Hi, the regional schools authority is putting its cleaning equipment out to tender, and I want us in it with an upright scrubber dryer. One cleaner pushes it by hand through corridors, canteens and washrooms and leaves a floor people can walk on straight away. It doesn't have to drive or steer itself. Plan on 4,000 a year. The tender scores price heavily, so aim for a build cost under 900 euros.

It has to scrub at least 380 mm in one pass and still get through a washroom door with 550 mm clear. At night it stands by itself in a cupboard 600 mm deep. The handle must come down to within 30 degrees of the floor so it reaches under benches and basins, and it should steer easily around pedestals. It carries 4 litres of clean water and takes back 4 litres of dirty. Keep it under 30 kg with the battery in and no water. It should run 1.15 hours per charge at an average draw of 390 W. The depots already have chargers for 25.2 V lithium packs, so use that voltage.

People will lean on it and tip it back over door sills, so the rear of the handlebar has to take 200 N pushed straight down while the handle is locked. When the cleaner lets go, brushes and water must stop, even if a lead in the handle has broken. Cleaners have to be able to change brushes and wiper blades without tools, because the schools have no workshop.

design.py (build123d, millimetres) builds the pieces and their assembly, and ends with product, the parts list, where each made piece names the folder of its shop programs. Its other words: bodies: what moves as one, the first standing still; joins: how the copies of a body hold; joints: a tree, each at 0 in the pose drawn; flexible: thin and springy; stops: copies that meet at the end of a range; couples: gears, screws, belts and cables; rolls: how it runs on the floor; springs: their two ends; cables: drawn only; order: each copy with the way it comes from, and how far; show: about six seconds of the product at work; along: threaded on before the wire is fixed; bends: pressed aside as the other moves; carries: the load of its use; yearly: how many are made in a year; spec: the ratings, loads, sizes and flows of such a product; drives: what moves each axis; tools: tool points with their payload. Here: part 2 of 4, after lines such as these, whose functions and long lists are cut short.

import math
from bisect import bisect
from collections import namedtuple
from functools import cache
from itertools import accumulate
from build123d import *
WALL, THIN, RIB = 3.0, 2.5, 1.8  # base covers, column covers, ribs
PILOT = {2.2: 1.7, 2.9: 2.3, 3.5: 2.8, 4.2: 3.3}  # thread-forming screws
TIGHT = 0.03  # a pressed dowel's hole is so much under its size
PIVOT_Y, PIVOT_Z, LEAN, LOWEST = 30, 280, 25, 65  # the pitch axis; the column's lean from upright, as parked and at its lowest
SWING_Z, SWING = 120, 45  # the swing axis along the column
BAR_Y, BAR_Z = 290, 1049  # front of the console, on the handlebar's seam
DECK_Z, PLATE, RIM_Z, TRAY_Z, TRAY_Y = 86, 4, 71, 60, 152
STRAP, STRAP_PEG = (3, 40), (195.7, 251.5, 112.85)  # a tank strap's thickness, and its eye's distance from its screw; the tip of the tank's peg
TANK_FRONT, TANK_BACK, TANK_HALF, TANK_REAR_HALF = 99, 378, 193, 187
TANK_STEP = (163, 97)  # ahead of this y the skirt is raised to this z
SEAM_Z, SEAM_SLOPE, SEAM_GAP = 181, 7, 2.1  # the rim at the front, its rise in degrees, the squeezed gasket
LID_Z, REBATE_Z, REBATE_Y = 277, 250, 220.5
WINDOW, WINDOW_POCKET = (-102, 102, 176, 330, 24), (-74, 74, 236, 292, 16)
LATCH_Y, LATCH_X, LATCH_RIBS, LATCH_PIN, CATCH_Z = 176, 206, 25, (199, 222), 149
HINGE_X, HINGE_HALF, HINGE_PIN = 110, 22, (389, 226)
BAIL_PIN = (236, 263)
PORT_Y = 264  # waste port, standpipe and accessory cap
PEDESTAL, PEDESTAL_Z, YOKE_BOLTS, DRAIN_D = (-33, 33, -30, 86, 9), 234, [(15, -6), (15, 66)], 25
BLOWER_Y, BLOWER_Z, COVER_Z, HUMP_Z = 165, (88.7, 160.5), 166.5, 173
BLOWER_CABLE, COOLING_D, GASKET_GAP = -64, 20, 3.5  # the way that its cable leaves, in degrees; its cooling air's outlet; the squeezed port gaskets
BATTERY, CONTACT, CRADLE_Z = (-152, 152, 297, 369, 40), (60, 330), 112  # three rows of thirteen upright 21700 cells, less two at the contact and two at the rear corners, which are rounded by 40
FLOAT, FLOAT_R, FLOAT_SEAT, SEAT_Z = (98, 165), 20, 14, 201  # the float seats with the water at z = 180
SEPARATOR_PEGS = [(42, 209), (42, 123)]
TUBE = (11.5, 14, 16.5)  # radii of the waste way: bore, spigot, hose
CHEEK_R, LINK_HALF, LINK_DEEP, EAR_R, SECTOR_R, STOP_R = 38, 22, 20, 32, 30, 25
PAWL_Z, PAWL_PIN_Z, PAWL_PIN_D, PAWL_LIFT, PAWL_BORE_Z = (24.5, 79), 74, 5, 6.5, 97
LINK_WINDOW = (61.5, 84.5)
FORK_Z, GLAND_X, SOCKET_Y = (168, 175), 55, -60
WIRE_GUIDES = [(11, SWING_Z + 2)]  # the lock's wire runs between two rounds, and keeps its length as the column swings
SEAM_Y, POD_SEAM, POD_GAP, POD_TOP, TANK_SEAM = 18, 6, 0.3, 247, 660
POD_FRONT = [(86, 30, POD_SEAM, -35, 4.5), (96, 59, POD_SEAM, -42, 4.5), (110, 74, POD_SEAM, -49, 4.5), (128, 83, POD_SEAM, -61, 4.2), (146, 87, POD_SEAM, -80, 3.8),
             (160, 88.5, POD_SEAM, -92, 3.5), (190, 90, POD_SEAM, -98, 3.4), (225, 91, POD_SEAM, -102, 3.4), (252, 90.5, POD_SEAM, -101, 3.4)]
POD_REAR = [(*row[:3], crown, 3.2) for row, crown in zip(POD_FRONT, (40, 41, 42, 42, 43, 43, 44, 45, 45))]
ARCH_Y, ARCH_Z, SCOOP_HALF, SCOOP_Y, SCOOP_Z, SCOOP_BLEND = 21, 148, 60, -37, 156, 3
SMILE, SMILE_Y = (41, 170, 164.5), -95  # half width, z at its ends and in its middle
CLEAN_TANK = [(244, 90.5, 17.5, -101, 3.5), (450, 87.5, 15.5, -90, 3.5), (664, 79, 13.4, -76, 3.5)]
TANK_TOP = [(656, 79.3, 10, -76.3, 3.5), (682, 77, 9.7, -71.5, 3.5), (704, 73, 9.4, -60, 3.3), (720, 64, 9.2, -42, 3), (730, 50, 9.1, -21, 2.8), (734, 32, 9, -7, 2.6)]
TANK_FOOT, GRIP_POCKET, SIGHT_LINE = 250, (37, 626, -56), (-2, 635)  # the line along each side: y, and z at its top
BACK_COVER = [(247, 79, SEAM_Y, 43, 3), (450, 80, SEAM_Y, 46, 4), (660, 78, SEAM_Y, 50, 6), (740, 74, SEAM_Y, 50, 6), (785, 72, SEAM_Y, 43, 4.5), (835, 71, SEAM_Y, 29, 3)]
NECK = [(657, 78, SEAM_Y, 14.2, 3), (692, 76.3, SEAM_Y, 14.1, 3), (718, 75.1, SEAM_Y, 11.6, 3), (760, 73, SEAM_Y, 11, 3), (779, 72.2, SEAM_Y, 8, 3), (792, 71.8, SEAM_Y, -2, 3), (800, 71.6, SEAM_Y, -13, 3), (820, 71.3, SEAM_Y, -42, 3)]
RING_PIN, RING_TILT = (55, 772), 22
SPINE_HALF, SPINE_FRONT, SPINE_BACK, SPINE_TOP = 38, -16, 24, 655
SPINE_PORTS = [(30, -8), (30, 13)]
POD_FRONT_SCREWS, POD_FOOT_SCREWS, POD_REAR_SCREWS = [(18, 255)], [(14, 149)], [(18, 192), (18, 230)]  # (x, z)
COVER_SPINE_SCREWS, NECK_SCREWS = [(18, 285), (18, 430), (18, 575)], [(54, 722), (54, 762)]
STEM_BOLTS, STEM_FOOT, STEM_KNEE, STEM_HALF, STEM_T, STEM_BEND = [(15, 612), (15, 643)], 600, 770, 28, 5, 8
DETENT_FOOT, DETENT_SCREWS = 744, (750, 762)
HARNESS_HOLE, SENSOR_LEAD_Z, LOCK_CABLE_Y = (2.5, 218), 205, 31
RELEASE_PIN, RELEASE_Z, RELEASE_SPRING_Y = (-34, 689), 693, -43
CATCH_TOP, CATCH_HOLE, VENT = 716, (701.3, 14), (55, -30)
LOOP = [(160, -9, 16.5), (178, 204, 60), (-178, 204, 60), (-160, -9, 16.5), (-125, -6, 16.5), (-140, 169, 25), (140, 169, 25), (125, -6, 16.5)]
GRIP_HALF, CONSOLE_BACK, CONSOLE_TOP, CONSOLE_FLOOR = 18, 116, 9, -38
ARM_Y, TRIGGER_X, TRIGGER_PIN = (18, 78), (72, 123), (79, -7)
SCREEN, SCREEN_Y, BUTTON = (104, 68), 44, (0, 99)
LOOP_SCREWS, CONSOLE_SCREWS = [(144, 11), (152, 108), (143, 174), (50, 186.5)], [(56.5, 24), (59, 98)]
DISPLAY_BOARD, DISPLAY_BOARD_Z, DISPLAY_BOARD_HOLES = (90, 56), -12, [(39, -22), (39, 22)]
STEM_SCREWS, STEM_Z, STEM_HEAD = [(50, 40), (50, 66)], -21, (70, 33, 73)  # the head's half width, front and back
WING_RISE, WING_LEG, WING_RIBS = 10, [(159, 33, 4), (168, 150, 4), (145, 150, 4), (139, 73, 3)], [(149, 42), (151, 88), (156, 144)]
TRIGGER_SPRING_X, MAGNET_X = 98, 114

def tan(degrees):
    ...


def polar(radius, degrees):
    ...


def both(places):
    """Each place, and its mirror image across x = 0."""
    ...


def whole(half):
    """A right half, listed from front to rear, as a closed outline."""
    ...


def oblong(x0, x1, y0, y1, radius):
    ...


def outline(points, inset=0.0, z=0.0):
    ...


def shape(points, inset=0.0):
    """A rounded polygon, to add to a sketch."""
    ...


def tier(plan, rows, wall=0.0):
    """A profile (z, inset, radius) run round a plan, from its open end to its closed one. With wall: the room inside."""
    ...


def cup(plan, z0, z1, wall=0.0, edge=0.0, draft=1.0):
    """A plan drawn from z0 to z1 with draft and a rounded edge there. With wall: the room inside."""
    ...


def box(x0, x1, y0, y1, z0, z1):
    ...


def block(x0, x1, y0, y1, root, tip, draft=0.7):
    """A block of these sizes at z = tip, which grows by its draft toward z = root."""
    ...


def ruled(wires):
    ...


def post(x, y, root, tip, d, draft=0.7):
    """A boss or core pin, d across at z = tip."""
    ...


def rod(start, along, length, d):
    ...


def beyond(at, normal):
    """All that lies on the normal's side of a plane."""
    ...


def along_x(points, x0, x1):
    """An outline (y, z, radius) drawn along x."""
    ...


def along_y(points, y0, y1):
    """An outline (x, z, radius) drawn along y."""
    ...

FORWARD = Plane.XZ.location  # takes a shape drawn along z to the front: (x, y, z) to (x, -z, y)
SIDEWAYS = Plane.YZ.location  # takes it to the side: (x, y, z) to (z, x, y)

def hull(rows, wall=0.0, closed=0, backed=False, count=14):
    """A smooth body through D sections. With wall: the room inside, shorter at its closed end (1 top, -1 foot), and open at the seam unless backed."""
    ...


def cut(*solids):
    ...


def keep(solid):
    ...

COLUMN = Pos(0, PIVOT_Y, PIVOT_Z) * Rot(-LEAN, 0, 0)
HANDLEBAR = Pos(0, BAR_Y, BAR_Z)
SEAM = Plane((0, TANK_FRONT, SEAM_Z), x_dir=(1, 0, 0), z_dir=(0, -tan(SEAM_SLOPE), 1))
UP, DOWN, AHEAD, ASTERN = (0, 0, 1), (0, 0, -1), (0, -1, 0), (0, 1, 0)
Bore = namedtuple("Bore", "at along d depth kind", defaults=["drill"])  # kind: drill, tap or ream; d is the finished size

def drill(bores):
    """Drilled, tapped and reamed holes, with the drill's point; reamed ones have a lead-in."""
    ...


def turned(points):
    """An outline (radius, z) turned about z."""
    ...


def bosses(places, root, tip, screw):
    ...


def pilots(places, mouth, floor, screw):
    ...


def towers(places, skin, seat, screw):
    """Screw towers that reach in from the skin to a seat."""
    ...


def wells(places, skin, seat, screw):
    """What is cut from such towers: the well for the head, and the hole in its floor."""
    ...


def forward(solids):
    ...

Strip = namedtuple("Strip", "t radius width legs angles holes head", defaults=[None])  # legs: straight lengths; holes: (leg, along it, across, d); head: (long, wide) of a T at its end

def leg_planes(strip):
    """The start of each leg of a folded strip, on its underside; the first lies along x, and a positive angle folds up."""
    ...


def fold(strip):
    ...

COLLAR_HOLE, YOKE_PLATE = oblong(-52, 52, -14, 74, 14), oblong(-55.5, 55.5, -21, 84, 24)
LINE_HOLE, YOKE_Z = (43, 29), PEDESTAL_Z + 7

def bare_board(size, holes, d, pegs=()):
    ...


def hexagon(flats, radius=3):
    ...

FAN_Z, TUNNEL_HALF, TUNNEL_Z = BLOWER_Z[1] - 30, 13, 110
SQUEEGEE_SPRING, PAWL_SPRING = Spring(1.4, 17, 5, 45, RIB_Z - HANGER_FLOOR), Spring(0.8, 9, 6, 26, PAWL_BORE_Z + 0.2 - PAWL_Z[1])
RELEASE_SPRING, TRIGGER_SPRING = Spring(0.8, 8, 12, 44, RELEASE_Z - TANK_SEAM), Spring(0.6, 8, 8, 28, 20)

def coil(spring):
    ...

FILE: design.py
@cache
def make_pawl_spring():
    return coil(PAWL_SPRING)


@cache
def make_release_spring():
    return coil(RELEASE_SPRING)


@cache
def make_trigger_spring():
    return coil(TRIGGER_SPRING)


# ---------------------------------------------------------------- Recovery tank: a skirt, a flat rim, and a basin that clears blower and battery
def tank_plan(z, front=0.0, side=0.0, corner=14):
    """The plan of the tank and its lid at a height, further in at the front and at the sides."""
    rise = z - DECK_Z
    inset = rise * tan(4.2) + side
    return whole([(TANK_HALF - inset, TANK_FRONT + rise * tan(0.7) + front, corner), (TANK_REAR_HALF - inset, TANK_BACK - rise * tan(2.5) - side, 62 - side)])


def tank_shell(z0, z1, wall=0.0):
    return ruled([outline(tank_plan(z), wall, z) for z in (z0, z1)])


def above_rim(lift=0.0):
    return beyond(SEAM.offset(lift).origin, SEAM.z_dir)


BASIN = whole([(172, 116, 12), (165, 359, 50)])
RIB_PLACES = [(side, LATCH_Y + way * LATCH_RIBS) for side in (1, -1) for way in (1, -1)]


@cache
def basin(grow=0.0):
    """The wet room, 4 litres up to the water level that seats the float"""
    with BuildPart() as room:
        add(cup(BASIN, 225, DECK_Z + WALL, -grow, 6))
        cut(cup(oblong(-65, 65, 60, 230, 14), 70, HUMP_Z, grow, 5), cup(oblong(-190, 190, BATTERY[2] - 9, 420, 12), 70, HUMP_Z, grow, 5),
            post(0, PORT_Y, 70, 240, 2 * (TUBE[1] + 1.5 - grow), 0.6))
    return room.part


def latch_rib(side, y, wall=0.0):
    """One of the ribs that guard a latch, on the tank."""
    rows = [(117 + wall, 192 + 0.55 * wall, 7.5), (134, 201, 8.2), (160, LATCH_X - 1.2, 8.7), (200, LATCH_X - 0.2, 9.2)]
    plans = [(z, [(176, y - half - 0.8, 0), (x, y - half, 5), (x, y + half, 5), (176, y + half + 0.8, 0)]) for z, x, half in rows]
    rib = Solid.make_loft([outline(plan, wall, z) for z, plan in plans])
    return rib if side > 0 else rib.mirror(Plane.YZ)


def latch_catch(side):
    """A ledge whose flat ends under the latch's pin. Its nose and the latch's ramp together draw the lid down by up to 3.8 mm."""
    rows = [(185.5, -0.15, 0.15), (LATCH_PIN[0], 0, 0), (LATCH_X - WALL - 0.6, 1.8, -0.05)]  # x, rise of the underside, draft
    return SIDEWAYS * ruled([outline(oblong(LATCH_Y - 17 - more, LATCH_Y + 17 + more, CATCH_Z + rise, CATCH_Z + WALL + more, 0), 0, side * x) for x, rise, more in rows])


def tank_step():
    """Higher in the middle, behind the hood, for two leads and the blower's cooling air."""
    y, z = TANK_STEP
    step = along_x([(90, 80, 0), (y + 14, 80, 0), (y - 2, z, 8), (90, z, 0)], -200, 200)
    return step.fuse(block(-60, 60, 92, 108, 82, TUNNEL_Z + 1, 3)) - tank_shell(70, 120, WALL + 1)


def lug_relief():
    """The room ahead of the hinges' lugs, for the gasket and the lid."""
    return above_rim() & beyond((0, 373.3, 214), (0, -1, tan(1)))


STANDPIPE_Z, CHIMNEY_Z = 226, SEAT_Z - GASKET_GAP
HINGE_LUGS = [(x, way) for x in (HINGE_X, -HINGE_X) for way in (1, -1)]
TANK_BORES = [Bore((side * (HINGE_X + HINGE_HALF + 4.1), *HINGE_PIN), (-side, 0, 0), 5 - TIGHT, 56, "ream") for side in (1, -1)]


@cache
def make_recovery_tank(machined=True):
    with BuildPart() as tank:
        shell = tank_shell(DECK_Z, 230)
        add([shell, *(latch_rib(side, y) for side, y in RIB_PLACES)])
        cut(above_rim(), *(latch_rib(side, y, WALL) - shell for side, y in RIB_PLACES))
        # The catches of the latches, and the lugs and stops of the lid's hinges
        add([latch_catch(side) for side in (1, -1)])
        add([SIDEWAYS * post(*STRAP_PEG[1:], side * 184, side * STRAP_PEG[0], 8) for side in (1, -1)])  # the straps' pegs
        lugs = [block(x + way * (HINGE_HALF + 0.8), x + way * (HINGE_HALF + 4), 202.4, HINGE_PIN[1] + 7, -366, -400, 0.55) for x, way in HINGE_LUGS]
        lugs += [block(x - HINGE_HALF - 3, x + HINGE_HALF + 3, z - 2.6, z, -366, -400, 0.55) for x in (HINGE_X, -HINGE_X) for z in (205, 213.5)]
        add([lug - lug_relief() for lug in forward(lugs)])
        cut(basin(), (tank_shell(DECK_Z - 1, 230, WALL) - above_rim(-WALL)).cut(basin(WALL)), tank_step())
        # The standpipe for the waste and the chimney for the air both end above the water
        add([post(0, PORT_Y, 195, STANDPIPE_Z, 2 * TUBE[1] + 3.3, 0.6), post(0, BLOWER_Y, HUMP_Z - 1, CHIMNEY_Z, 38), *(post(x, y, HUMP_Z - 1, SEAT_Z, 8) for x, y in both(SEPARATOR_PEGS))])
        cut(post(0, PORT_Y, 70, 240, 2 * (TUBE[1] + 1.5 - WALL) + 0.02, 0.6), post(0, BLOWER_Y, SEAT_Z, HUMP_Z - 5, 31), *(post(x, y, SEAT_Z + 1, HUMP_Z, 3.8) for x, y in both(SEPARATOR_PEGS)),
            *(SIDEWAYS * pilots([STRAP_PEG[1:]], side * STRAP_PEG[0], side * 186.8, 3.5)[0] for side in (1, -1)))
        if machined:
            drill(TANK_BORES)
    return tank.part


@cache
def make_tank_strap():
    """Ties the tank to the chassis. Its eye is stretched by hand over the washer on the tank's peg"""
    thick, eye = STRAP
    with BuildPart() as strap:
        with BuildSketch():
            add(shape(oblong(-10, eye + 22, -10, 10, 8)))
            for x, d in ((0, 4.5), (eye, 8.3)):
                with Locations((x, 0)):
                    Circle(d / 2, mode=Mode.SUBTRACT)
        extrude(amount=thick)
    return strap.part


@cache
def make_lid_gasket():
    """Lies on the rim, in its plane."""
    on_rim = lambda x, y, r: (x, (y - TANK_FRONT) / math.cos(math.radians(SEAM_SLOPE)), r)
    (x0, y0, r0), (x1, y1, r1) = tank_plan(SEAM_Z)[0], tank_plan(SEAM_Z + 33)[1]
    plan = whole([on_rim(x0 + 0.2, y0, r0), on_rim(x1 - 0.5, y1, r1)])
    with BuildPart() as gasket:
        with BuildSketch():
            add([shape(plan, 0.4), *(shape(oblong(side * 189 - 16, side * 189 + 16, y - TANK_FRONT - 8.5, y - TANK_FRONT + 9.5, 5)) for side, y in RIB_PLACES)])
            add(shape(plan, 10), mode=Mode.SUBTRACT)
        extrude(amount=3)
    return gasket.part


@cache
def lid_form(wall=0.0):
    levels = [(170, 0, 0, 14, 0, 1), (224, 0, 0, 14, 0.4, 1), (268, 47, 0, 24, 0.6, 0.8), (LID_Z, 60, 8, 20, 1, 0.45)]  # z, front, side, corner; the wall's shares down and in
    with BuildPart() as form:
        add(ruled([outline(tank_plan(z, front, side, corner), wall * inward, z - wall * down) for z, front, side, corner, down, inward in levels]))
        fillet([e for e in form.edges() if e.bounding_box().size.Z < 0.01 and e.center().Z > 240], 7 - wall)
        deck = cup(oblong(-153, 153, 100, 344, 42), REBATE_Z - 12, LID_Z + 9, wall)
        cut(cup(oblong(-250, 250, REBATE_Y - 0.5, 450, 9), LID_Z + 5, REBATE_Z, -wall).cut(deck))
        add([cup(oblong(x - HINGE_HALF, x + HINGE_HALF, 366.5 + 0.75 * wall, 396, 6), 205, LID_Z - 1, wall, 5) for x in (HINGE_X, -HINGE_X)])
        add([tier(oblong(side * (LATCH_X - 21) - 21, side * (LATCH_X - 21) + 21, y - 9, y + 9, 7), [(170, 0, 0), (234, 1.2, 5)], wall) for side, y in RIB_PLACES])
        keep(above_rim(SEAM_GAP - wall))
    return form.part


LID_RIB_Z = REBATE_Z + 2
LID_BORES = [*(Bore((side * (HINGE_X + HINGE_HALF), *HINGE_PIN), (-side, 0, 0), 5.2, 47) for side in (1, -1)),
             *(Bore((side * LATCH_PIN[0], LATCH_Y + end * (LATCH_RIBS + 9), LATCH_PIN[1]), (0, -end, 0), 5 - TIGHT, 24, "ream") for side in (1, -1) for end in (1, -1)),
             *(Bore((side * 153, *BAIL_PIN), (-side, 0, 0), 5 - TIGHT, 12, "ream") for side in (1, -1))]


@cache
def make_recovery_lid(machined=True):
    with BuildPart() as lid:
        add(lid_form())
        seats = [block(side * 144, side * 146, BAIL_PIN[0] - 7, BAIL_PIN[0] + 7, LID_Z - 1, BAIL_PIN[1] - 5.5) for side in (1, -1)]
        # Ribs round the window carry the suction, 20 kPa with the hose blocked
        ribs = [block(x - RIB / 2, x + RIB / 2, 110, 346, LID_Z, LID_RIB_Z, 0.55) for x in (WINDOW[0] - 7, WINDOW[1] + 7)]
        ribs.append(block(-185, 185, WINDOW[2] - 10 - RIB / 2, WINDOW[2] - 10 + RIB / 2, LID_Z, LID_RIB_Z, 0.55))
        cut(lid_form(WALL).cut(*seats, *ribs), cup(oblong(*WINDOW), LID_Z - 4, LID_Z + 1))
        if machined:
            drill(LID_BORES)
    return lid.part


def window_pocket(grow=0.0):
    return cup(oblong(*WINDOW_POCKET), LID_Z + 1, LID_Z - 14, -grow, 8, 3)


def window_form(wall=0.0):
    with BuildPart() as form:
        add(tier(oblong(*WINDOW), [(LID_Z - 5.5 - bool(wall), 0.2 + wall, 0), (LID_Z - wall, 0.3 + wall, 0)]))
        cut(window_pocket(wall))
    return form.part


CAP_Z, NECK_D = (276, 293), 44


@cache
def make_lid_window():
    """A smoked pane with a sunk grip, and the neck of the accessory port."""
    with BuildPart() as window:
        add([window_form(), Solid.extrude(Face(outline(oblong(*WINDOW), -5, LID_Z - 5.5)), (0, 0, THIN))])
        cut(window_form(THIN), cup(oblong(*WINDOW), LID_Z - 6, LID_Z - THIN, THIN))
        add(window_pocket(THIN) & box(-100, 100, 200, 320, 250, LID_Z - 1))
        cut(window_pocket())
        add(post(0, PORT_Y, LID_Z - 15, CAP_Z[1] - THIN, NECK_D))
        cut(post(0, PORT_Y, LID_Z - 20, CAP_Z[1], NECK_D - 5))
    return window.part


@cache
def make_port_cap():
    low, top = CAP_Z
    with BuildPart() as cap:
        add(post(0, 0, low, top, NECK_D + 5))
        fillet(cap.edges().sort_by(Axis.Z)[-1], 1.5)
        add([post(*polar(NECK_D / 2 + 2.3, a), low, top - 2, 2) for a in range(0, 360, 12)])
        cut(post(0, 0, low - 1, top - THIN, NECK_D - 0.6))  # soft, and stretched over the neck
    return cap.part


BAIL = [(176, 226, 8.5), (173, 364, 58), (-173, 364, 58), (-176, 226, 8.5), (-153.2, 226, 8.5), (-153.2, 345.5, 43), (153.2, 345.5, 43), (153.2, 226, 8.5)]
BAIL_BORES = [Bore((side * 177, *BAIL_PIN), (-side, 0, 0), 5.2, 26) for side in (1, -1)]


def bail_form(wall=0.0):
    return tier(BAIL, [(REBATE_Z, 0, 0), (LID_Z, 0.6, 7)], wall)


def bail_relief():
    y, z = BAIL_PIN
    return box(-180, 180, y - 20, y, REBATE_Z - 1, z) - rod((-190, y, z), (1, 0, 0), 380, 2 * (z - REBATE_Z))


@cache
def make_carry_handle(machined=True):
    with BuildPart() as handle:
        add(bail_form())
        cut(bail_form(THIN), bail_relief())
        if machined:
            drill(BAIL_BORES)
    return handle.part


LATCH_BORES = [Bore((-15.5, LATCH_PIN[1], LATCH_PIN[0]), (1, 0, 0), 5.2, 33)]
LATCH_HOOK_X, LATCH_HEEL_X = 189, 183.6


def latch_form(wall=0.0):
    """Drawn along z, which points out from the tank's side; y is up."""
    return along_x([(CATCH_Z - 3.6 + wall, 170, 0), (233.5 - wall, 170, 0), (232.5 - wall, LATCH_X - wall, 9 - wall), (CATCH_Z - 3 + wall, LATCH_X - wall, 3.5 - wall)], -20, 20)


def latch_width():
    return block(-15, 15, 100, 250, 180, LATCH_X + 1, 0.55)


@cache
def make_latch(machined=True):
    with BuildPart() as latch:
        add(latch_form())
        cheeks = [block(x - 1.2, x + 1.2, 212, 240, LATCH_X, LATCH_PIN[0] - 6) for x in (13.4, -13.4)]
        cut(latch_form(WALL).cut(*cheeks), box(-20, 20, 100, 190, 160, LATCH_HOOK_X), box(-20, 20, 190, 240, 160, LATCH_HEEL_X))
        cut(along_x([(CATCH_Z - 1.4, LATCH_HOOK_X - 0.1, 0), (CATCH_Z + 1, LATCH_HOOK_X - 0.1, 0), (CATCH_Z + 1, LATCH_HOOK_X + 7, 0)], -20, 20))  # its ramp draws the lid onto the gasket
        keep(latch_width())
        if machined:
            drill(LATCH_BORES)
    return latch.part


BASKET, BASKET_TOP = oblong(-94, 94, 236, 338, 16), 243


def basket_form(wall=0.0):
    return cup(BASKET, BASKET_TOP, HUMP_Z, wall, 5, 2)


@cache
def make_debris_basket():
    with BuildPart() as basket:
        add(basket_form())
        cut(basket_form(2).cut(post(0, PORT_Y, HUMP_Z, 205, 36)))
        slots = [(x, y) for x in range(-77, 78, 7) for y in (252, 272, 302, 322) if math.hypot(x, max(abs(y - PORT_Y) - 7, 0)) > 23]
        cut(post(0, PORT_Y, HUMP_Z - 1, 206, 32.2, 0.6), *(box(x - 1.3, x + 1.3, y - 7, y + 7, HUMP_Z - 1, HUMP_Z + 2.5) for x, y in slots))
    return basket.part


SEPARATOR, SEPARATOR_Z = oblong(-48, 130, 129, 201, 24), (SEAT_Z + WALL, SEAT_Z + 37)
FILTER_Z, CAGE_Z, SCREEN_D = SEAT_Z + 8, 103, 49


@cache
def make_separator_plate():
    """Carries the float's cage and seat, and the air filter. It lifts out by hand: pegs locate it in the tank, and its cover on it"""
    with BuildPart() as plate:
        with BuildSketch(Plane.XY.offset(SEAT_Z)):
            add(shape(oblong(-54, 134, 116, 217, 12)))
        extrude(amount=WALL)
        add([Pos(*FLOAT, 0) * Rot(0, 0, a) * block(FLOAT_R + 1, FLOAT_R + 2.8, -4, 4, SEAT_Z + 1, CAGE_Z, 0.55) for a in range(45, 360, 90)])
        add([post(*FLOAT, SEAT_Z + 1, SEAT_Z - 10, SCREEN_D, 0.55).cut(post(*FLOAT, SEAT_Z - 11, SEAT_Z + 2, SCREEN_D - 4.4)),
             *(post(x, y, SEAT_Z + 1, tip, 3.7) for x, y in both(SEPARATOR_PEGS) for tip in (SEAT_Z - 8, SEAT_Z + 10))])
        add(post(0, BLOWER_Y, SEAT_Z + 1, FILTER_Z + 8, 60).cut(post(0, BLOWER_Y, FILTER_Z + 9, SEAT_Z, 56)))
        add([Pos(0, BLOWER_Y, 0) * Rot(0, 0, a) * block(16, 29, -0.9, 0.9, SEAT_Z + 1, FILTER_Z) for a in range(0, 360, 60)])
        cut(rod((0, BLOWER_Y, SEAT_Z), UP, 4, 30), rod((*FLOAT, SEAT_Z), UP, 4, 2 * FLOAT_SEAT))
    return plate.part


def separator_form(wall=0.0):
    return cup(SEPARATOR, *SEPARATOR_Z, wall, 12, 3)


@cache
def make_separator_cover():
    """The shut lid's cross rib bears on its grip, and presses cover and plate onto the chimney's gasket."""
    low, top = SEPARATOR_Z
    with BuildPart() as cover:
        add([separator_form(), *(cup(oblong(x - 6, x + 6, min(y - 6, BLOWER_Y), max(y + 6, BLOWER_Y), 5), low, low + THIN) for x, y in both(SEPARATOR_PEGS))])
        add(block(-1, 1, BLOWER_Y - 18, BLOWER_Y + 18, top - 1, LID_RIB_Z))
        cut(separator_form(THIN), *(rod((x, y, low), UP, 4, 4.2) for x, y in both(SEPARATOR_PEGS)))
    return cover.part


# ---------------------------------------------------------------- Column joint
YOKE_HALF = 30.6
YOKE_BORES = [*(Bore((x, y, YOKE_Z), DOWN, 6.6, 9) for x, y in both(YOKE_BOLTS)), *(Bore((x, y, PEDESTAL_Z), UP, 12, 12.5, "tap") for x, y in both([LINE_HOLE])),
              Bore((30.2, PIVOT_Y, PIVOT_Z), (-1, 0, 0), 12, 63, "ream"), Bore((30.5, PIVOT_Y, PIVOT_Z - STOP_R), (-1, 0, 0), 10, 64, "ream")]


def yoke_drain():
    return post(0, PIVOT_Y, PEDESTAL_Z - 7, YOKE_Z + 1, DRAIN_D - 6, 2)


def cheek(inner, outer, root, tip, span):
    """A cast cheek, thinner toward its tip: (x at the root, x at the tip) of its inner and its outer face."""
    points = [(inner[0], root, 0), (outer[0], root, 0), (outer[1], tip, 0), (inner[1], tip, 0)]
    return along_y(points if tip > root else points[::-1], -span, span)


@cache
def make_yoke(machined=True):
    """Its plate closes the hood's collar. Water that falls on it runs through the spout, which is also its pilot, and down the pedestal to the floor"""
    top = PIVOT_Z + CHEEK_R
    side_view = [(PIVOT_Y - CHEEK_R - 0.8, YOKE_Z - 1, 0), (PIVOT_Y + CHEEK_R + 0.8, YOKE_Z - 1, 0), (PIVOT_Y + CHEEK_R - 0.4, top, CHEEK_R - 0.5), (PIVOT_Y - CHEEK_R + 0.4, top, CHEEK_R - 0.5)]
    with BuildPart() as yoke:
        add(cheek((22.6, 24.1), (YOKE_HALF, 29.6), YOKE_Z - 1, top + 1, 100) & along_x(side_view, 0, 40))
        mirror(about=Plane.YZ)
        add([cup(YOKE_PLATE, PEDESTAL_Z, YOKE_Z, draft=2), post(0, PIVOT_Y, PEDESTAL_Z + 1, PEDESTAL_Z - 6, DRAIN_D - 0.4, 2)])
        cut(yoke_drain())
        if machined:
            drill(YOKE_BORES)
    return yoke.part


SECTOR_T = 8
SECTOR_BORES = [Bore((0, 0, SECTOR_T), DOWN, 12, 11, "ream"), Bore((0, -STOP_R, SECTOR_T), DOWN, 10, 11, "ream")]


@cache
def sector_face():
    """x points astern and y up. The pawl drops into one notch upright, and into the other as parked"""
    with BuildSketch() as sector:
        Circle(SECTOR_R)
        with Locations((0, -STOP_R)):
            Circle(10.5)
        for lean in (0, LEAN):
            add(Rot(0, 0, -lean) * shape(oblong(-3.1, 3.1, PAWL_Z[0] - 0.5, SECTOR_R + 5, 1)), mode=Mode.SUBTRACT)
    return sector.sketch.face()


@cache
def make_lock_sector():
    with BuildPart() as sector:
        extrude(sector_face(), SECTOR_T, dir=UP)
        drill(SECTOR_BORES)
    return sector.part


LINK_BORES = [Bore((LINK_HALF, 0, 0), (-1, 0, 0), 14, 47, "ream"), Bore((0, -LINK_DEEP, SWING_Z), ASTERN, 14, 43, "ream"),
              Bore((0, 0, 0), UP, 10, PAWL_BORE_Z, "ream")]


def link_slot():
    """What the slide from below forms: the slot for the sector, and the cored bore for the pawl."""
    return block(-4.5, 4.5, -40, 40, -40, SECTOR_R + 3, 0.9).fuse(post(0, 0, SECTOR_R, PAWL_BORE_Z + 2, 6, 1.2))


def link_end(way):
    """What a slide from the front (-1) or the rear (1) forms: half the swing bore, the ring round its hub, the slot for the pawl's pin."""
    ring = turned([(11.2, 2), (17.6, 2), (18.3, 30), (10.5, 30)])
    solids = [post(0, 0, 30, 0, 11.6, 1.7), ring]
    slot = oblong(-PAWL_PIN_D / 2 - 0.33, PAWL_PIN_D / 2 + 0.33, *LINK_WINDOW, 2.2)
    return [Plane((0, 0, SWING_Z), z_dir=(0, way, 0)).location * solid for solid in solids] + [FORWARD * cup(slot, -way * 22, -way * 2, draft=0.7)]


@cache
def make_link(machined=True):
    deep = LINK_DEEP - LINK_HALF * tan(1)
    with BuildPart() as link:
        # One side, drawn along x with its draft: shank and ear, less the pockets between the ribs and the way of the stop pin
        add([SIDEWAYS * block(-deep, deep, 0, SWING_Z, 0, LINK_HALF, 1), SIDEWAYS * post(0, 0, 0, LINK_HALF, 2 * EAR_R - 0.8, 1)])
        way = [(0, 0), *(polar(45, a - 90) for a in (0, LOWEST / 2, LOWEST))]
        notch = ruled([outline([(x * 1.2, y * 1.2, 0) for x, y in way], 0, z) for z in (0, 23)]) - post(0, 0, 0, 23, 24, 1)
        ends = [Rot(0, 0, a - 90) * cup(oblong(STOP_R - 5.4, 50, -5.4, 5.4, 4), 23, 0) for a in (0, LOWEST)]
        pockets = [cup(oblong(*sorted((side * y, side * 16)), z0, z1, 2.5), LINK_HALF + 1, floor, draft=2.5)
                   for side in (1, -1) for y, z0, z1, floor in ((1.8, 30.5, 55, 8), (7.5, 36.5, 55, 3), (1.8, 58.5, 99.5, 8), (7.5, 58.5, 99.5, 4.8))]
        pockets.append(cup(oblong(-16, 16, 102, 107.5, 2), LINK_HALF + 1, 15.5, draft=2.5))
        ear = post(0, 0, 23, 9.5, 2 * EAR_R - 10, 2.5).cut(post(0, 0, 9, 24, 22, 2.5), *(Rot(0, 0, a) * block(0, 40, -1.6, 1.6, 9, 24, 2.5) for a in (40, 90, 140, 190)),
                                                           Rot(0, 0, LOWEST / 2 - 90) * ruled([outline([(-8, 0, 0), (40, -45, 0), (40, 45, 0)], inset, z) for inset, z in ((-0.6, 9), (0, 24))]))
        cut(*(SIDEWAYS * solid for solid in (notch, *ends, *pockets, *ear.solids(), post(0, 0, 23, 0, 11.6, 1.7))))
        add(rod((0, -30, SWING_Z), ASTERN, 60, 2 * LINK_HALF) & SIDEWAYS * block(-deep, deep, SWING_Z, 150, 0, LINK_HALF, 1) & box(0, 30, -30, 30, SWING_Z, 150))
        mirror(about=Plane.YZ)
        cut(link_slot(), *link_end(1), *link_end(-1))
        if machined:
            drill(LINK_BORES)
    return link.part


PAWL_D, PAWL_NOSE = 9.92, (6, 8.7, 3)  # the nose: across its flats, their length, and the radius that they run out in
PAWL_BORES = [Bore((0, -PAWL_D / 2, PAWL_PIN_Z), ASTERN, PAWL_PIN_D, 13)]


@cache
def make_pawl():
    """Down, its nose locks the pitch in the sector and its cross pin the swing in the fork; on the sector's rim it frees both"""
    (low, top), r, (flats, long, root) = PAWL_Z, PAWL_D / 2, PAWL_NOSE
    with BuildPart() as pawl:
        with BuildSketch(Plane.XZ):
            Polygon((0, low), (r - 0.5, low), (r, low + 0.5), (r, top), (0, top), align=None)
        revolve(axis=Axis.Z)
        flat = along_x([(flats / 2 - 1.8, low - 1, 0), (9, low - 1, 0), (9, low + long, 0), (flats / 2, low + long, root), (flats / 2, low + 0.8, 0)], -6, 6)
        cut(flat, flat.mirror(Plane.XZ))
        drill(PAWL_BORES)
    return pawl.part


FORK_INNER, FORK_OUTER, FORK_FOOT = (20.4, 22.4), (28.2, 27.1), 64  # y of the cheeks' faces at the root and at the foot


def cheek_y(face, z):
    root, foot = face
    return root + (foot - root) * (FORK_Z[0] + 1 - z) / (FORK_Z[0] + 1 - FORK_FOOT)


GUIDE_SEATS = [Plane((x, cheek_y(FORK_OUTER, z), z), z_dir=(0, 1, cheek_y(FORK_OUTER, z) - cheek_y(FORK_OUTER, z + 1))) for x, z in both(WIRE_GUIDES)]
FORK_BORES = [*(Bore((x, y, FORK_Z[1]), DOWN, 6.6, 9) for x, y in both(SPINE_PORTS)), *(Bore((x, 0, FORK_Z[1]), DOWN, 12, 14.5, "tap") for x in (GLAND_X, -GLAND_X)),
              Bore((0, SOCKET_Y, FORK_Z[1]), DOWN, 10, 18.5, "tap"), Bore((0, LOCK_CABLE_Y, FORK_Z[1]), DOWN, 3.5, 9), Bore((0, -27.8, SWING_Z), ASTERN, 12 - TIGHT, 59, "ream"),
              *(Bore((x, side * 28.1, z), (0, -side, 0), d, 9) for x, z in both(POD_FOOT_SCREWS) for side, d in ((-1, 3.2), (1, 6.5))),
              *(Bore(tuple(seat.origin), tuple(-seat.z_dir), 4, 9.5, "tap") for seat in GUIDE_SEATS)]

def swing_gate():
    """In the rear cheek: the arc in which the pawl's pin runs while it is lifted, and the notch that it drops into."""
    down, r, deep = SWING_Z - PAWL_PIN_Z, PAWL_PIN_D / 2, 10
    inner, outer, lean = down - PAWL_LIFT - r - 0.6, down - SECTOR_R + PAWL_Z[0] + r + 0.6, deep * tan(1.5)
    arc = turned([(inner, 0), (outer, 0), (outer + lean, deep), (inner - lean, deep)])
    ends = ruled([outline([(0, 0, 0), *((*polar(90, a - 90), 0) for a in (-SWING - 6, SWING + 6))], -z * tan(1.5), z) for z in (0, deep)])
    notch = block(-r - 0.15, r + 0.15, -down - r - 0.8, -inner - 3, deep, 0, 1.5)
    return Plane((0, 20, SWING_Z), x_dir=(-1, 0, 0), z_dir=ASTERN).location * (arc & ends).fuse(notch)


STOP_DROP = 18  # the swing's stops meet the link this far below the pin
STOP_X = (LINK_HALF + STOP_DROP * math.sin(math.radians(SWING))) / math.cos(math.radians(SWING))


def fork_cores(more=0.0):
    """Pockets that thin the knots where the stops meet the cheeks and the plate."""
    return [post(x, y, FORK_Z[1] + 1, FORK_Z[0] - 1 - more, 4 + 2 * more, 3) for x, y in both([(STOP_X + 2, 23), (STOP_X + 2, -23)])]


@cache
def make_fork(machined=True):
    under, top = FORK_Z
    plate = Rot(0, 0, 90) * cheek(FORK_INNER, FORK_OUTER, under + 1, FORK_FOOT, 80)
    with BuildPart() as fork:
        add(plate & along_y(whole([(26, 95, 20), (60, 114, 14), (63, under + 1, 0)]), 0, 40))
        add([block(side * STOP_X, side * (STOP_X + 3.5), 14, 24, under + 1, SWING_Z - STOP_DROP, 1) for side in (1, -1)])
        mirror(about=Plane.XZ)
        add(plate & along_y(whole([(14, FORK_FOOT + 2, 20), (41, 87, 20), (55, 116, 0)]), 0, 40))
        add([cup(whole([(20, SOCKET_Y - 18, 12), (24, -29, 6), (65, -29, 5), (65, 29, 5), (8, 29, 1.5), (6, 36, 3)]), top, under, draft=2), post(0, SOCKET_Y, under + 1, under - 5, 19, 2)])
        cut(swing_gate(), post(0, SOCKET_Y, under - 6, top + 1, 6.5, 2), *fork_cores())
        if machined:
            drill(FORK_BORES)
    return fork.part


# ---------------------------------------------------------------- Spine and its steel parts
SPINE_BORES = [*(Bore((x, y, FORK_Z[1]), UP, 6, 22, "tap") for x, y in both(SPINE_PORTS)), *(Bore((x, y, SPINE_TOP), DOWN, 6, 16, "tap") for x, y in both(SPINE_PORTS[:1])),
               *(Bore((x, SPINE_FRONT, z), ASTERN, PILOT[3.5], 5) for x, z in both(POD_FRONT_SCREWS)),
               *(Bore((x, SPINE_BACK, z), AHEAD, PILOT[3.5], 8) for x, z in both(POD_REAR_SCREWS + COVER_SPINE_SCREWS)),
               *(Bore((x, SPINE_BACK, z), AHEAD, 5, 10, "tap") for x, z in both(STEM_BOLTS)), Bore((SPINE_HALF, *HARNESS_HOLE), (-1, 0, 0), 10, 7),
               Bore((0, SPINE_FRONT, SENSOR_LEAD_Z), ASTERN, 10, 5)]


@cache
def spine_section():
    with BuildSketch() as section:
        add(shape(oblong(-SPINE_HALF, SPINE_HALF, SPINE_FRONT, SPINE_BACK, 4)))
        add(shape(whole([(24.5, SPINE_FRONT + 3, 1), (24.5, -2.6, 4), (SPINE_HALF - 3, -2.6, 1), (SPINE_HALF - 3, 7.6, 1), (24.5, 7.6, 4), (24.5, SPINE_BACK - 5.5, 1)])), mode=Mode.SUBTRACT)
        with Locations(*both(SPINE_PORTS)):
            Circle(2.5, mode=Mode.SUBTRACT)
    return section.sketch.face()


@cache
def make_spine():
    with BuildPart() as spine:
        extrude(Pos(0, 0, FORK_Z[1]) * spine_section(), SPINE_TOP - FORK_Z[1], dir=UP)
        drill(SPINE_BORES)
    return spine.part


CATCH_PLACE = Plane((0, 0, SPINE_TOP), x_dir=AHEAD, z_dir=UP).location
TANK_CATCH = Strip(2, 2, 74, [17, CATCH_TOP - SPINE_TOP - 4], [90], [*((0, -y, x, 6.6) for x, y in both(SPINE_PORTS[:1])), (1, CATCH_HOLE[0] - SPINE_TOP - 4, 0, CATCH_HOLE[1])])
CATCH_Y = -(TANK_CATCH.legs[0] + TANK_CATCH.radius)


@cache
def make_tank_catch():
    with BuildPart() as catch:
        fold(TANK_CATCH)
    return catch.part


STEM_PLACE = Plane((0, SPINE_BACK + STEM_T, STEM_FOOT), x_dir=UP, z_dir=AHEAD).location
RISER = (COLUMN * STEM_PLACE * leg_planes(Strip(STEM_T, STEM_BEND, 0, [STEM_KNEE - STEM_FOOT, 0], [LEAN], []))[1]).position - HANDLEBAR.position
HEAD_Y, (WING_X, WING_FRONT, WING_BACK) = RISER.Y - STEM_T - STEM_BEND, STEM_HEAD
STEM = Strip(STEM_T, STEM_BEND, 2 * STEM_HALF, [STEM_KNEE - STEM_FOOT, STEM_Z - STEM_BEND - RISER.Z, HEAD_Y - WING_FRONT], [LEAN, 90],
             [*((0, z - STEM_FOOT, x, 5.5) for x, z in both(STEM_BOLTS)), *((2, HEAD_Y - y, x, 5) for x, y in both(STEM_SCREWS)),
              *((2, HEAD_Y - SCREEN_Y - y, x, 7.5) for x, y in both(DISPLAY_BOARD_HOLES[1:]))], (WING_BACK - WING_FRONT, 2 * WING_X))
STEM_BORES = [Bore((z - STEM_FOOT, 0, 0), UP, 3, 7.5, "tap") for z in DETENT_SCREWS]
WING = Strip(STEM_T, STEM_BEND, WING_BACK - WING_FRONT, [WING_X, 1], [WING_RISE], [])
WING_PLACE = Pos(0, 0, STEM_Z) * leg_planes(WING)[1]  # its underside past the bend, from the handlebar
ARM_MID = sum(ARM_Y) / 2
HALL_SCREW = (MAGNET_X, ARM_MID + 10)


def along_wing(x):
    return (x - WING_X - (STEM_BEND + STEM_T / 2) * math.sin(math.radians(WING_RISE))) / math.cos(math.radians(WING_RISE))


WING_PLAN = [(0, WING_FRONT, 0), *((along_wing(x), y, r) for x, y, r in WING_LEG), (0, WING_BACK, 0)]
WING_HOLES = [(along_wing(x), y, d) for (x, y), d in (((TRIGGER_SPRING_X, ARM_MID), 12.5), (HALL_SCREW, 8), (LOOP_SCREWS[1], 12))]


@cache
def make_handlebar_stem():
    """It runs up the spine's back, turns plumb in the neck, and ahead under the console. From there a wing runs through each arm and back inside the grip, so that steel carries the hands' force."""
    with BuildPart() as wing:
        with BuildSketch(Plane(WING_PLACE)):
            add(shape(WING_PLAN))
            for along, y, d in WING_HOLES:
                with Locations((along, y)):
                    Circle(d / 2, mode=Mode.SUBTRACT)
        extrude(amount=STEM_T)
        with Locations((0, (WING_FRONT + WING_BACK) / 2, STEM_Z)):
            fold(WING)
    with BuildPart() as stem:
        add([(COLUMN * STEM_PLACE).inverse() * HANDLEBAR * side for side in (wing.part, wing.part.mirror(Plane.YZ))])
        fold(STEM)
        drill(STEM_BORES)
    return stem.part


DETENT_PLACE = Plane((0, SPINE_BACK + STEM_T, DETENT_FOOT), x_dir=UP, z_dir=ASTERN).location
DETENT = Strip(0.4, 1.6, 14, [36.8, 5.2, 4], [65, -75], [(0, z - DETENT_FOOT, 0, 3.2) for z in DETENT_SCREWS])


@cache
def make_ring_detent():
    """A leaf spring. The tip of the ring's arm lifts its nose by 1.3 and rests behind it."""
    with BuildPart() as detent:
        fold(DETENT)
    return detent.part


# ---------------------------------------------------------------- Covers of the column
def arch():
    """Lets the link and the two loops swing; its roof rises to the seam, for draft."""
    return along_x([(-ARCH_Y, 0, 0), (ARCH_Y, 0, 0), (ARCH_Y, ARCH_Z - 0.3, 14), (POD_SEAM, ARCH_Z, 0), (-ARCH_Y, ARCH_Z - 0.5, 14)], -100, 100)


def spine_way():
    return FORWARD * block(-SPINE_HALF - 0.5, SPINE_HALF + 0.5, 230, 280, -60, -SPINE_FRONT)


def smile_face(grow=0.0):
    half, ends, middle = SMILE
    with BuildSketch() as smile:
        with BuildLine(mode=Mode.PRIVATE):
            arc = ThreePointArc((-half, ends), (0, middle), (half, ends))
        SlotArc(arc, 3.6 + 2 * grow)
    return smile.sketch.face()


def smile_slot():
    return FORWARD * Solid.extrude(Pos(0, 0, 88) * smile_face(0.1), (0, 0, 12))


@cache
def pod_front_form(wall=0.0):
    with BuildPart() as form:
        add(hull(POD_FRONT, wall, -1, count=18))
        cut(beyond((0, POD_SEAM, POD_TOP - wall), (0, -tan(0.6), 1)), beyond((0, POD_SEAM, POD_FRONT[0][0] + 0.3 + wall), (0, -tan(1), -1)))
        cut(FORWARD * cup(oblong(-SCOOP_HALF, SCOOP_HALF, 40, SCOOP_Z + 2, 18), 110, -SCOOP_Y, -wall, 14, 2))
        if not wall:  # the scoop's brow is blended into the pod's face
            curves = form.edges().filter_by(GeomType.BSPLINE)
            fillet([edge for edge in curves if edge.center().Y < -30 and abs(edge.center().X) < SCOOP_HALF + 2 and 100 < edge.center().Z < SCOOP_Z + 4], SCOOP_BLEND)
    return form.part


def valve_hole(grow=0.0):
    return post(0, SOCKET_Y, POD_TOP + 5, POD_TOP - 3.9, 46 + grow, 2)


@cache
def make_pod_front():
    screws, low = both(POD_FRONT_SCREWS), both(POD_FOOT_SCREWS)
    seat = cheek_y(FORK_OUTER, POD_FOOT_SCREWS[0][1]) + 0.02
    with BuildPart() as pod:
        add(pod_front_form())
        ribs = forward(block(x - 0.8, x + 0.8, SCOOP_Z, FORK_Z[0] - 0.5, 100, 42, 0.55) for x in (12, -12))  # the grip lifts the machine by the fork
        cut(pod_front_form(THIN).cut(*ribs, *forward(bosses(low, 45, seat, 2.9))), beyond((0, POD_SEAM, 0), ASTERN), arch(), spine_way(), valve_hole())
        add(box(-28, 28, SPINE_FRONT - 3, SPINE_FRONT, POD_TOP - 2, 262))
        cut(*(rod((x, SPINE_FRONT, z), AHEAD, 4, 3.8) for x, z in screws), *forward(pilots(low, seat, seat + 7.5, 2.9)), smile_slot())
    return pod.part


@cache
def make_pod_inlay():
    with BuildPart() as inlay:
        extrude(smile_face(), 3, dir=UP)
    return inlay.part


@cache
def pod_rear_form(wall=0.0):
    return hull(POD_REAR, wall, -1).cut(beyond((0, POD_SEAM, POD_TOP - wall), (0, tan(0.6), 1)), beyond((0, POD_SEAM, POD_REAR[0][0] + 0.3 + wall), (0, tan(1), -1)))


def pod_rear_ways():
    """For the spine, the lock's wire behind it, and the fork's rear cheek with the pawl's pin."""
    return forward([block(-SPINE_HALF - 0.5, SPINE_HALF + 0.5, 238, 280, 0, -SPINE_BACK - 0.5), block(-4, 4, 238, 280, 0, -38), block(-48, 48, 70, 97, 0, -34.5)])


@cache
def make_pod_rear():
    screws = both(POD_REAR_SCREWS)
    with BuildPart() as pod:
        add(pod_rear_form())
        cut(pod_rear_form(THIN).cut(*forward(towers(screws, -50, -SPINE_BACK, 3.5))), beyond((0, POD_SEAM + POD_GAP, 0), AHEAD))
        cut(arch(), *pod_rear_ways(), *forward(wells(screws, -50, -SPINE_BACK, 3.5)))
    return pod.part


CONSOLE_CUT = COLUMN.inverse() * beyond((0, 0, BAR_Z + CONSOLE_FLOOR - 0.2), UP)
NECK_BOSS_Y, RING_SLOT = 26, (771, 791.4)
BACK_COVER_BORES = [Bore((17, *RING_PIN), (-1, 0, 0), 4 - TIGHT, 37, "ream")]


@cache
def back_cover_form(wall=0.0):
    return hull(BACK_COVER, wall)


def back_cover_foot():
    return beyond((0, SEAM_Y, POD_TOP + 0.3), (0, tan(0.6), -1))


def ring_slot():
    return FORWARD * block(-3, 3, *RING_SLOT, -30, -52)


@cache
def make_back_cover(machined=True):
    low, high = both(COVER_SPINE_SCREWS), both(NECK_SCREWS)
    with BuildPart() as cover:
        add(back_cover_form())
        ribs = [block(side * 18, side * 85, z - 0.7, z + 0.7, -55, -SPINE_BACK - 0.5, 0.55) for _, z in COVER_SPINE_SCREWS for side in (1, -1)]
        cut(back_cover_form(THIN).cut(*forward(towers(low, -55, -SPINE_BACK, 3.5) + towers(high, -55, -NECK_BOSS_Y, 3.5) + ribs)))
        cut(beyond((0, SEAM_Y, 0), AHEAD), CONSOLE_CUT, back_cover_foot())
        add(forward(cup(oblong(x - 1.9, x + 1.9, RING_PIN[1] - 7, RING_PIN[1] + 7, 1), -44.5, -RING_PIN[0] - 6) for x in (15, -15)))
        cut(*forward([*wells(low, -55, -SPINE_BACK, 3.5), *wells(high, -55, -NECK_BOSS_Y, 3.5)]), ring_slot())
        if machined:
            drill(BACK_COVER_BORES)
    return cover.part


@cache
def neck_form(wall=0.0):
    return hull([(z + wall * max(z - 775, 0) / 45, *rest) for z, *rest in NECK], wall, count=18)


def neck_foot():
    return beyond((0, SEAM_Y, TANK_SEAM + 1), (0, -tan(2), -1))


def neck_notch():
    return FORWARD * block(-SPINE_HALF - 2, SPINE_HALF + 2, 640, 711, -25, -5)


@cache
def make_neck_front():
    screws = both(NECK_SCREWS)
    with BuildPart() as neck:
        add(neck_form())
        cut(neck_form(THIN), beyond((0, SEAM_Y, 0), ASTERN), CONSOLE_CUT, neck_foot(), neck_notch())
        add(forward(bosses(screws, -14, -NECK_BOSS_Y, 3.5)))
        cut(*forward(pilots(screws, -NECK_BOSS_Y, -16, 3.5)))
    return neck.part


RING_PLACE = Pos(0, *RING_PIN) * Rot(90 - RING_TILT, 0, 0)  # the loop lies along y; z points ahead
RING_ARM, RING_TIP = 19, 24.5
RING_BORES = [Bore((12.5, 0, 0), (-1, 0, 0), 4.2, 28), Bore((3, 0, RING_ARM), (-1, 0, 0), 2.2, 7)]


def ring_form(wall=0.0):
    loop = cup(whole([(12.5, -6, 4), (12.5, 11, 6), (43, 30, 12), (43, 78, 16)]), -5, 4, wall, 3)
    return loop - tier(whole([(4, 21, 4), (32, 37, 6), (32, 67, 7)]), [(6, -wall - 0.2, 0), (-7, -wall, 0)])


@cache
def make_posture_ring(machined=True):
    """Pulled back, its arm rises 6.6 and lifts the pawl by a wire."""
    with BuildPart() as ring:
        add(ring_form())
        cut(ring_form(THIN).cut(block(-1.1, 1.1, -6, 21, 4, -4.5)))
        add(along_x([(-3.74, 3, 0), (10, 3, 0), (3.6, 20, 0), (2.5, RING_TIP, 0), (-2.5, RING_TIP, 0), (-3.5, 20, 0)], -5, 5) & block(-2, 2, -10, 15, 3, RING_TIP))
        if machined:
            drill(RING_BORES)
    return ring.part


# ---------------------------------------------------------------- Clean water tank
@cache
def clean_tank_form(wall=0.0):
    half, low, floor = GRIP_POCKET
    with BuildPart() as form:
        add(hull(CLEAN_TANK, wall, backed=True, count=6))
        cut(beyond((0, 0, TANK_SEAM - wall), UP), block(-SPINE_HALF - 1.5 - wall, SPINE_HALF + 1.5 + wall, -23 - wall, 40, TANK_SEAM + 10, 230, 0.55))
        cut(tier(oblong(-half, half, -120, floor, 13), [(TANK_SEAM + 5, 0, 0), (low, 2, 10)], -wall))
    return form.part


CLEAN_TANK_BORES = [Bore((16.7, *RELEASE_PIN), (-1, 0, 0), 3 - TIGHT, 36, "ream")]
RELEASE_STOPS = [(-51, 687), (-29.7, RELEASE_Z)]  # (y, z) under the lever, pressed and at rest


def sight_line(side):
    """A fine ridge along the tank's side, which fades toward the foot."""
    (y, top), sections = SIGHT_LINE, []
    for k in range(5):
        z = TANK_FOOT - 1 + (top - TANK_FOOT + 1) * k / 4
        x = max(point.X for point, _ in clean_tank_form().find_intersection_points(Axis((0, y, z), (1, 0, 0)))) + 0.2 + 0.15 * k
        sections.append(Wire.make_polygon([(side * x, y, z), (side * (x - 1.8), y + 3.6, z), (side * (x - 1.8), y - 3.6, z)]))
    return Solid.make_loft(sections)


@cache
def make_clean_tank(machined=True):
    y, z = RELEASE_PIN
    with BuildPart() as tank:
        add([clean_tank_form(), sight_line(1), sight_line(-1)])
        cut(clean_tank_form(THIN), beyond((0, 0, TANK_FOOT), DOWN), rod((*VENT, TANK_SEAM - 5), UP, 6, 6))
        add([*(block(x - 1.5, x + 1.5, y - 5, y + 5, TANK_SEAM - 1, z + 5.5, 0.55) for x in (15, -15)), post(0, RELEASE_SPRING_Y, TANK_SEAM - 1, TANK_SEAM + 4, 4.5),
             *(block(-8, 8, at - 0.8, at + 0.8, TANK_SEAM - 1, top, 0.55) for at, top in RELEASE_STOPS)])
        if machined:
            drill(CLEAN_TANK_BORES)
    return tank.part


FILLER_D, FILLER_Z, FILLER_THREAD = 36, 236, 9


@cache
def make_tank_floor():
    """Welded into the tank's foot; its neck has an M36 x 2 thread for the valve cap."""
    low = TANK_FOOT - THIN
    with BuildPart() as floor:
        add(clean_tank_form() & box(-99, 99, -110, 30, low, TANK_FOOT))
        lip = box(-99, 99, -110, 30, TANK_FOOT - 1, TANK_FOOT + THIN)
        add([clean_tank_form(THIN + 0.3) & lip, rod((0, SOCKET_Y, low + 0.5), DOWN, low + 0.5 - FILLER_Z, FILLER_D)])
        cut(Solid.extrude((clean_tank_form(THIN + 2) & lip).faces().sort_by(Axis.Z)[-1], (0, 0, -1)))
        cut(post(0, SOCKET_Y, TANK_FOOT + 3, FILLER_Z - 1, FILLER_D - 6))
    return floor.part


@cache
def tank_top_form(wall=0.0):
    return hull(TANK_TOP, wall, 1, True, 12)


def tank_top_notch():
    return block(-SPINE_HALF - 4, SPINE_HALF + 4, -10, 20, 650, 702)


def button_hole():
    return cup(oblong(-19.5, 19.5, -68.5, -46, 4), 680, 730)


@cache
def make_tank_top():
    with BuildPart() as top:
        add(tank_top_form())
        # Two ribs drop behind the catch and keep the tank from tipping forward
        ramp = beyond((0, CATCH_Y + 3.5, CATCH_TOP - 8), (0, -1, -0.8))
        ribs = [block(x - RIB / 2, x + RIB / 2, CATCH_Y + 0.5, 12, 740, CATCH_TOP - 8, 0.55) - ramp for x in (20, -20)]
        cut(tank_top_form(THIN).cut(*ribs), beyond((0, 0, TANK_SEAM), DOWN), tank_top_notch(), button_hole())
    return top.part


RELEASE_BORES = [Bore((13, *RELEASE_PIN), (-1, 0, 0), 3.2, 28)]


def button_form(wall=0.0):
    return cup(oblong(-18, 18, -65.5, -47.5, 3.5), RELEASE_Z, 730, wall) - beyond((0, -56, 711.5 - 1.1 * wall), (0, -tan(LEAN), 1))


NOSE_R, NOSE_TIP, LEVER_END = 22.7, 43, -24  # the nose's top is an arc about the pin, which ends so many degrees above the level


def nose_width():
    return block(-2.5, 2.5, -40, 0, RELEASE_Z - 1, CATCH_TOP)


@cache
def make_release_lever(machined=True):
    """Its nose stands in the catch's hole and holds the tank down, until the green button draws it back."""
    y, z = RELEASE_PIN
    with BuildPart() as lever:
        with BuildSketch(Plane.YZ):
            with BuildLine():
                arc = CenterArc(RELEASE_PIN, NOSE_R, NOSE_TIP, 25)
                Polyline(arc @ 1, (y, RELEASE_Z + 1), (LEVER_END, RELEASE_Z + 1), (LEVER_END + 0.2, RELEASE_Z + 7), arc @ 0)
            make_face()
        extrude(amount=4, both=True)
        keep(nose_width())
        add([button_form(), box(-12.5, 12.5, -49, LEVER_END, RELEASE_Z, RELEASE_Z + THIN), post(0, RELEASE_SPRING_Y, RELEASE_Z + 1, RELEASE_Z - 3, 4),
             *(block(x - 1.1, x + 1.1, y - 4.5, y + 4.5, RELEASE_Z + 1, z - 4.5) for x in (11.2, -11.2))])
        cut(button_form(2))
        if machined:
            drill(RELEASE_BORES)
    return lever.part


# ---------------------------------------------------------------- Handlebar
def loop_form(side, wall=0.0):
    """The upper (1) or lower (-1) half of the loop."""
    return tier(LOOP, [(0, 0, 0), (side * GRIP_HALF, 0.5, 15)], wall)


def console_plan(front=0.0, side=0.0):
    return whole([(64 - side, front, 13), (73 - side, CONSOLE_BACK - side, 13)])


@cache
def bar_form(wall=0.0):
    levels = [(bool(wall), 0, 0, 0), (-15, 0.5, 0.3, 0.3), (-29, 11, 0.7, 0.8), (CONSOLE_FLOOR, 52, 1, 1)]  # z, front, side; the wall's share up
    with BuildPart() as form:
        add(ruled([outline(console_plan(front, side), wall, z + wall * up) for z, front, side, up in levels]))
        for side in (1, -1):
            add(Pos(side * 66, 0, -30) * Rot(0, -side * 11, 0) * cup(oblong(side * 30 - 50, side * 30 + 50, *ARM_Y, 12), 45, 0, wall, 10, 0.7))
        cut(beyond((0, 0, bool(wall)), UP))
        add(loop_form(-1, wall))
    return form.part


HALL_Z, TRIGGER_SEAT_Z = -6, -14
BAR_BORES = [Bore((x, ARM_Y[1] - 0.3, TRIGGER_PIN[1]), AHEAD, 4 - TIGHT, 52, "ream") for x in (TRIGGER_PIN[0], -TRIGGER_PIN[0])]
BOARD_POSTS = [(x, SCREEN_Y + y) for x, y in both(DISPLAY_BOARD_HOLES)]
HALL_SCREWS = both([HALL_SCREW])


def console_way():
    """For the stem and the cables."""
    return cup(oblong(-44, 44, 83, 104, 4), -30, -42)


def wing_ribs(half):
    """In the lower (-1) and the upper (1) half of each grip; the loop's screws clamp the stem's wings between them."""
    face = Plane(WING_PLACE).offset(STEM_T * (half > 0))
    ribs = [block(x - 9, x + 9, y - 0.7, y + 0.7, half * GRIP_HALF, -half * 10, 0.55) - beyond(face.origin, face.z_dir * -half) for x, y in WING_RIBS]
    return ribs + [rib.mirror(Plane.YZ) for rib in ribs]


@cache
def make_handlebar_shell(machined=True):
    loop, console, seats = both(LOOP_SCREWS), both(CONSOLE_SCREWS), both([(TRIGGER_SPRING_X, ARM_MID)])
    with BuildPart() as bar:
        add(bar_form())
        inside = [*towers(loop + console, -45, 0, 2.9), *bosses(BOARD_POSTS, -45, DISPLAY_BOARD_Z, 2.9), *bosses(both(STEM_SCREWS), -45, STEM_Z, 4.2), *bosses(HALL_SCREWS, -45, HALL_Z, 2.9)]
        inside += [block(x - dx, x + dx, y - dy, y + dy, -45, z, 0.55) for x, y in seats for dx, dy, z in ((5, 0.7, TRIGGER_SEAT_Z), (0.7, 5, TRIGGER_SEAT_Z), (3, 0.65, TRIGGER_SEAT_Z + 3))]
        inside += [block(x - 5, x + 5, 29, 31.4, -45, TRIGGER_PIN[1] + 4, 0.55) for x in (TRIGGER_PIN[0], -TRIGGER_PIN[0])]
        inside += [block(side * TRIGGER_X[0], side * (TRIGGER_X[0] + 2.2), 29, 31.4, -45, 0, 0.55) for side in (1, -1)] + wing_ribs(-1)
        inside += [block(x + math.copysign(3, x), math.copysign(70, x), y - RIB / 2, y + RIB / 2, -45, STEM_Z - 0.5, 0.55) for x, y in both(STEM_SCREWS)]
        cut(bar_form(THIN).cut(*inside), console_way())
        cut(*wells(loop + console, -45, 0, 2.9), *pilots(BOARD_POSTS, DISPLAY_BOARD_Z, -27, 2.9), *pilots(both(STEM_SCREWS), STEM_Z, STEM_Z - 11.7, 4.2), *pilots(HALL_SCREWS, HALL_Z, -16, 2.9))
        if machined:
            drill(BAR_BORES)
    return bar.part


@cache
def make_grip_cover():
    screws = both(LOOP_SCREWS)
    with BuildPart() as cover:
        add(loop_form(1))
        cut(loop_form(1, THIN).cut(*bosses(screws, GRIP_HALF, 0, 2.9), *wing_ribs(1)), *pilots(screws, 0, GRIP_HALF - 4, 2.9))
        add([rib - beyond((0, 0, 5), UP) for rib in wing_ribs(1)])
    return cover.part


def bezel_form(wall=0.0):
    return cup(console_plan(), 0, CONSOLE_TOP, wall, 3)


def screen_seat(grow=0.0):
    (wide, deep), y = SCREEN, SCREEN_Y
    return cup(oblong(-wide / 2 - 0.2 - grow, wide / 2 + 0.2 + grow, y - deep / 2 - 0.2 - grow, y + deep / 2 + 0.2 + grow, 4 + grow), CONSOLE_TOP + 1, CONSOLE_TOP - 1.2 - grow)


@cache
def make_screen_bezel():
    screws, (wide, deep) = both(CONSOLE_SCREWS), SCREEN
    with BuildPart() as bezel:
        add(bezel_form())
        cut(bezel_form(THIN).cut(screen_seat(2), *bosses(screws, CONSOLE_TOP, 0, 2.9)), *pilots(screws, 0, CONSOLE_TOP - 1.4, 2.9))
        cut(screen_seat(), box(-wide / 2 + 3, wide / 2 - 3, SCREEN_Y - deep / 2 + 3, SCREEN_Y + deep / 2 - 3, 0, 10), rod((*BUTTON, 0), UP, 10, 12.2))
    return bezel.part


TRIGGER_BORES = [Bore((TRIGGER_PIN[0], 26, TRIGGER_PIN[1]), AHEAD, 4.2, 54)]
MAGNET_Z = 3.5


def under_paddle(drop):
    """All that lies under the trigger's curved top, lowered by drop."""
    return along_y([(40, -60, 0), (150, -60, 0), (150, 17.5 - drop, 0), (98, 14 - drop, 120), (40, -2.5 - drop, 0)], -60, 60)


def trigger_form(wall=0.0):
    return cup(oblong(*TRIGGER_X, -26, 26, 7), -2, 20, wall) & under_paddle(wall)


@cache
def make_trigger(machined=True):
    x, z = TRIGGER_PIN
    with BuildPart() as trigger:
        add(trigger_form())
        cut(trigger_form(2.2), under_paddle(6))
        under = [*(block(x - 4.5, x + 4.5, y - 1.2, y + 1.2, 20, z - 4.5, 0.55) for y in (21.2, -21.2)), post(MAGNET_X, 0, 20, MAGNET_Z, 9.5),
                 block(TRIGGER_X[0] + 0.4, TRIGGER_X[0] + 2, -19, 19, 20, 0, 0.55), block(TRIGGER_SPRING_X - 5, TRIGGER_SPRING_X + 5, -0.8, 0.8, 20, 6, 0.55),
                 block(TRIGGER_SPRING_X - 0.8, TRIGGER_SPRING_X + 0.8, -5, 5, 20, 6, 0.55), block(TRIGGER_SPRING_X - 3, TRIGGER_SPRING_X + 3, -0.75, 0.75, 7, 3, 0.55)]
        add([solid & under_paddle(1) for solid in under])
        cut(rod((MAGNET_X, 0, MAGNET_Z), UP, 3, 6.15), post(MAGNET_X, 0, MAGNET_Z + 2, 12, 4.5))
        if machined:
            drill(TRIGGER_BORES)
    return trigger.part


@cache
def make_display_board():
    return bare_board(DISPLAY_BOARD, DISPLAY_BOARD_HOLES, 3.2)


# ---------------------------------------------------------------- Bought parts, to their catalogue sizes
def revolved(points, *cuts):
    with BuildPart() as part:
        with BuildSketch(Plane.XZ):
            Polygon(*points, align=None)
        revolve(axis=Axis.Z)
        if cuts:
            cut(*cuts)
    return part.part


def socket(flats, top, deep):
    return Solid.extrude(Face(outline(hexagon(flats, 0), 0, top - deep)), (0, 0, deep + 1))
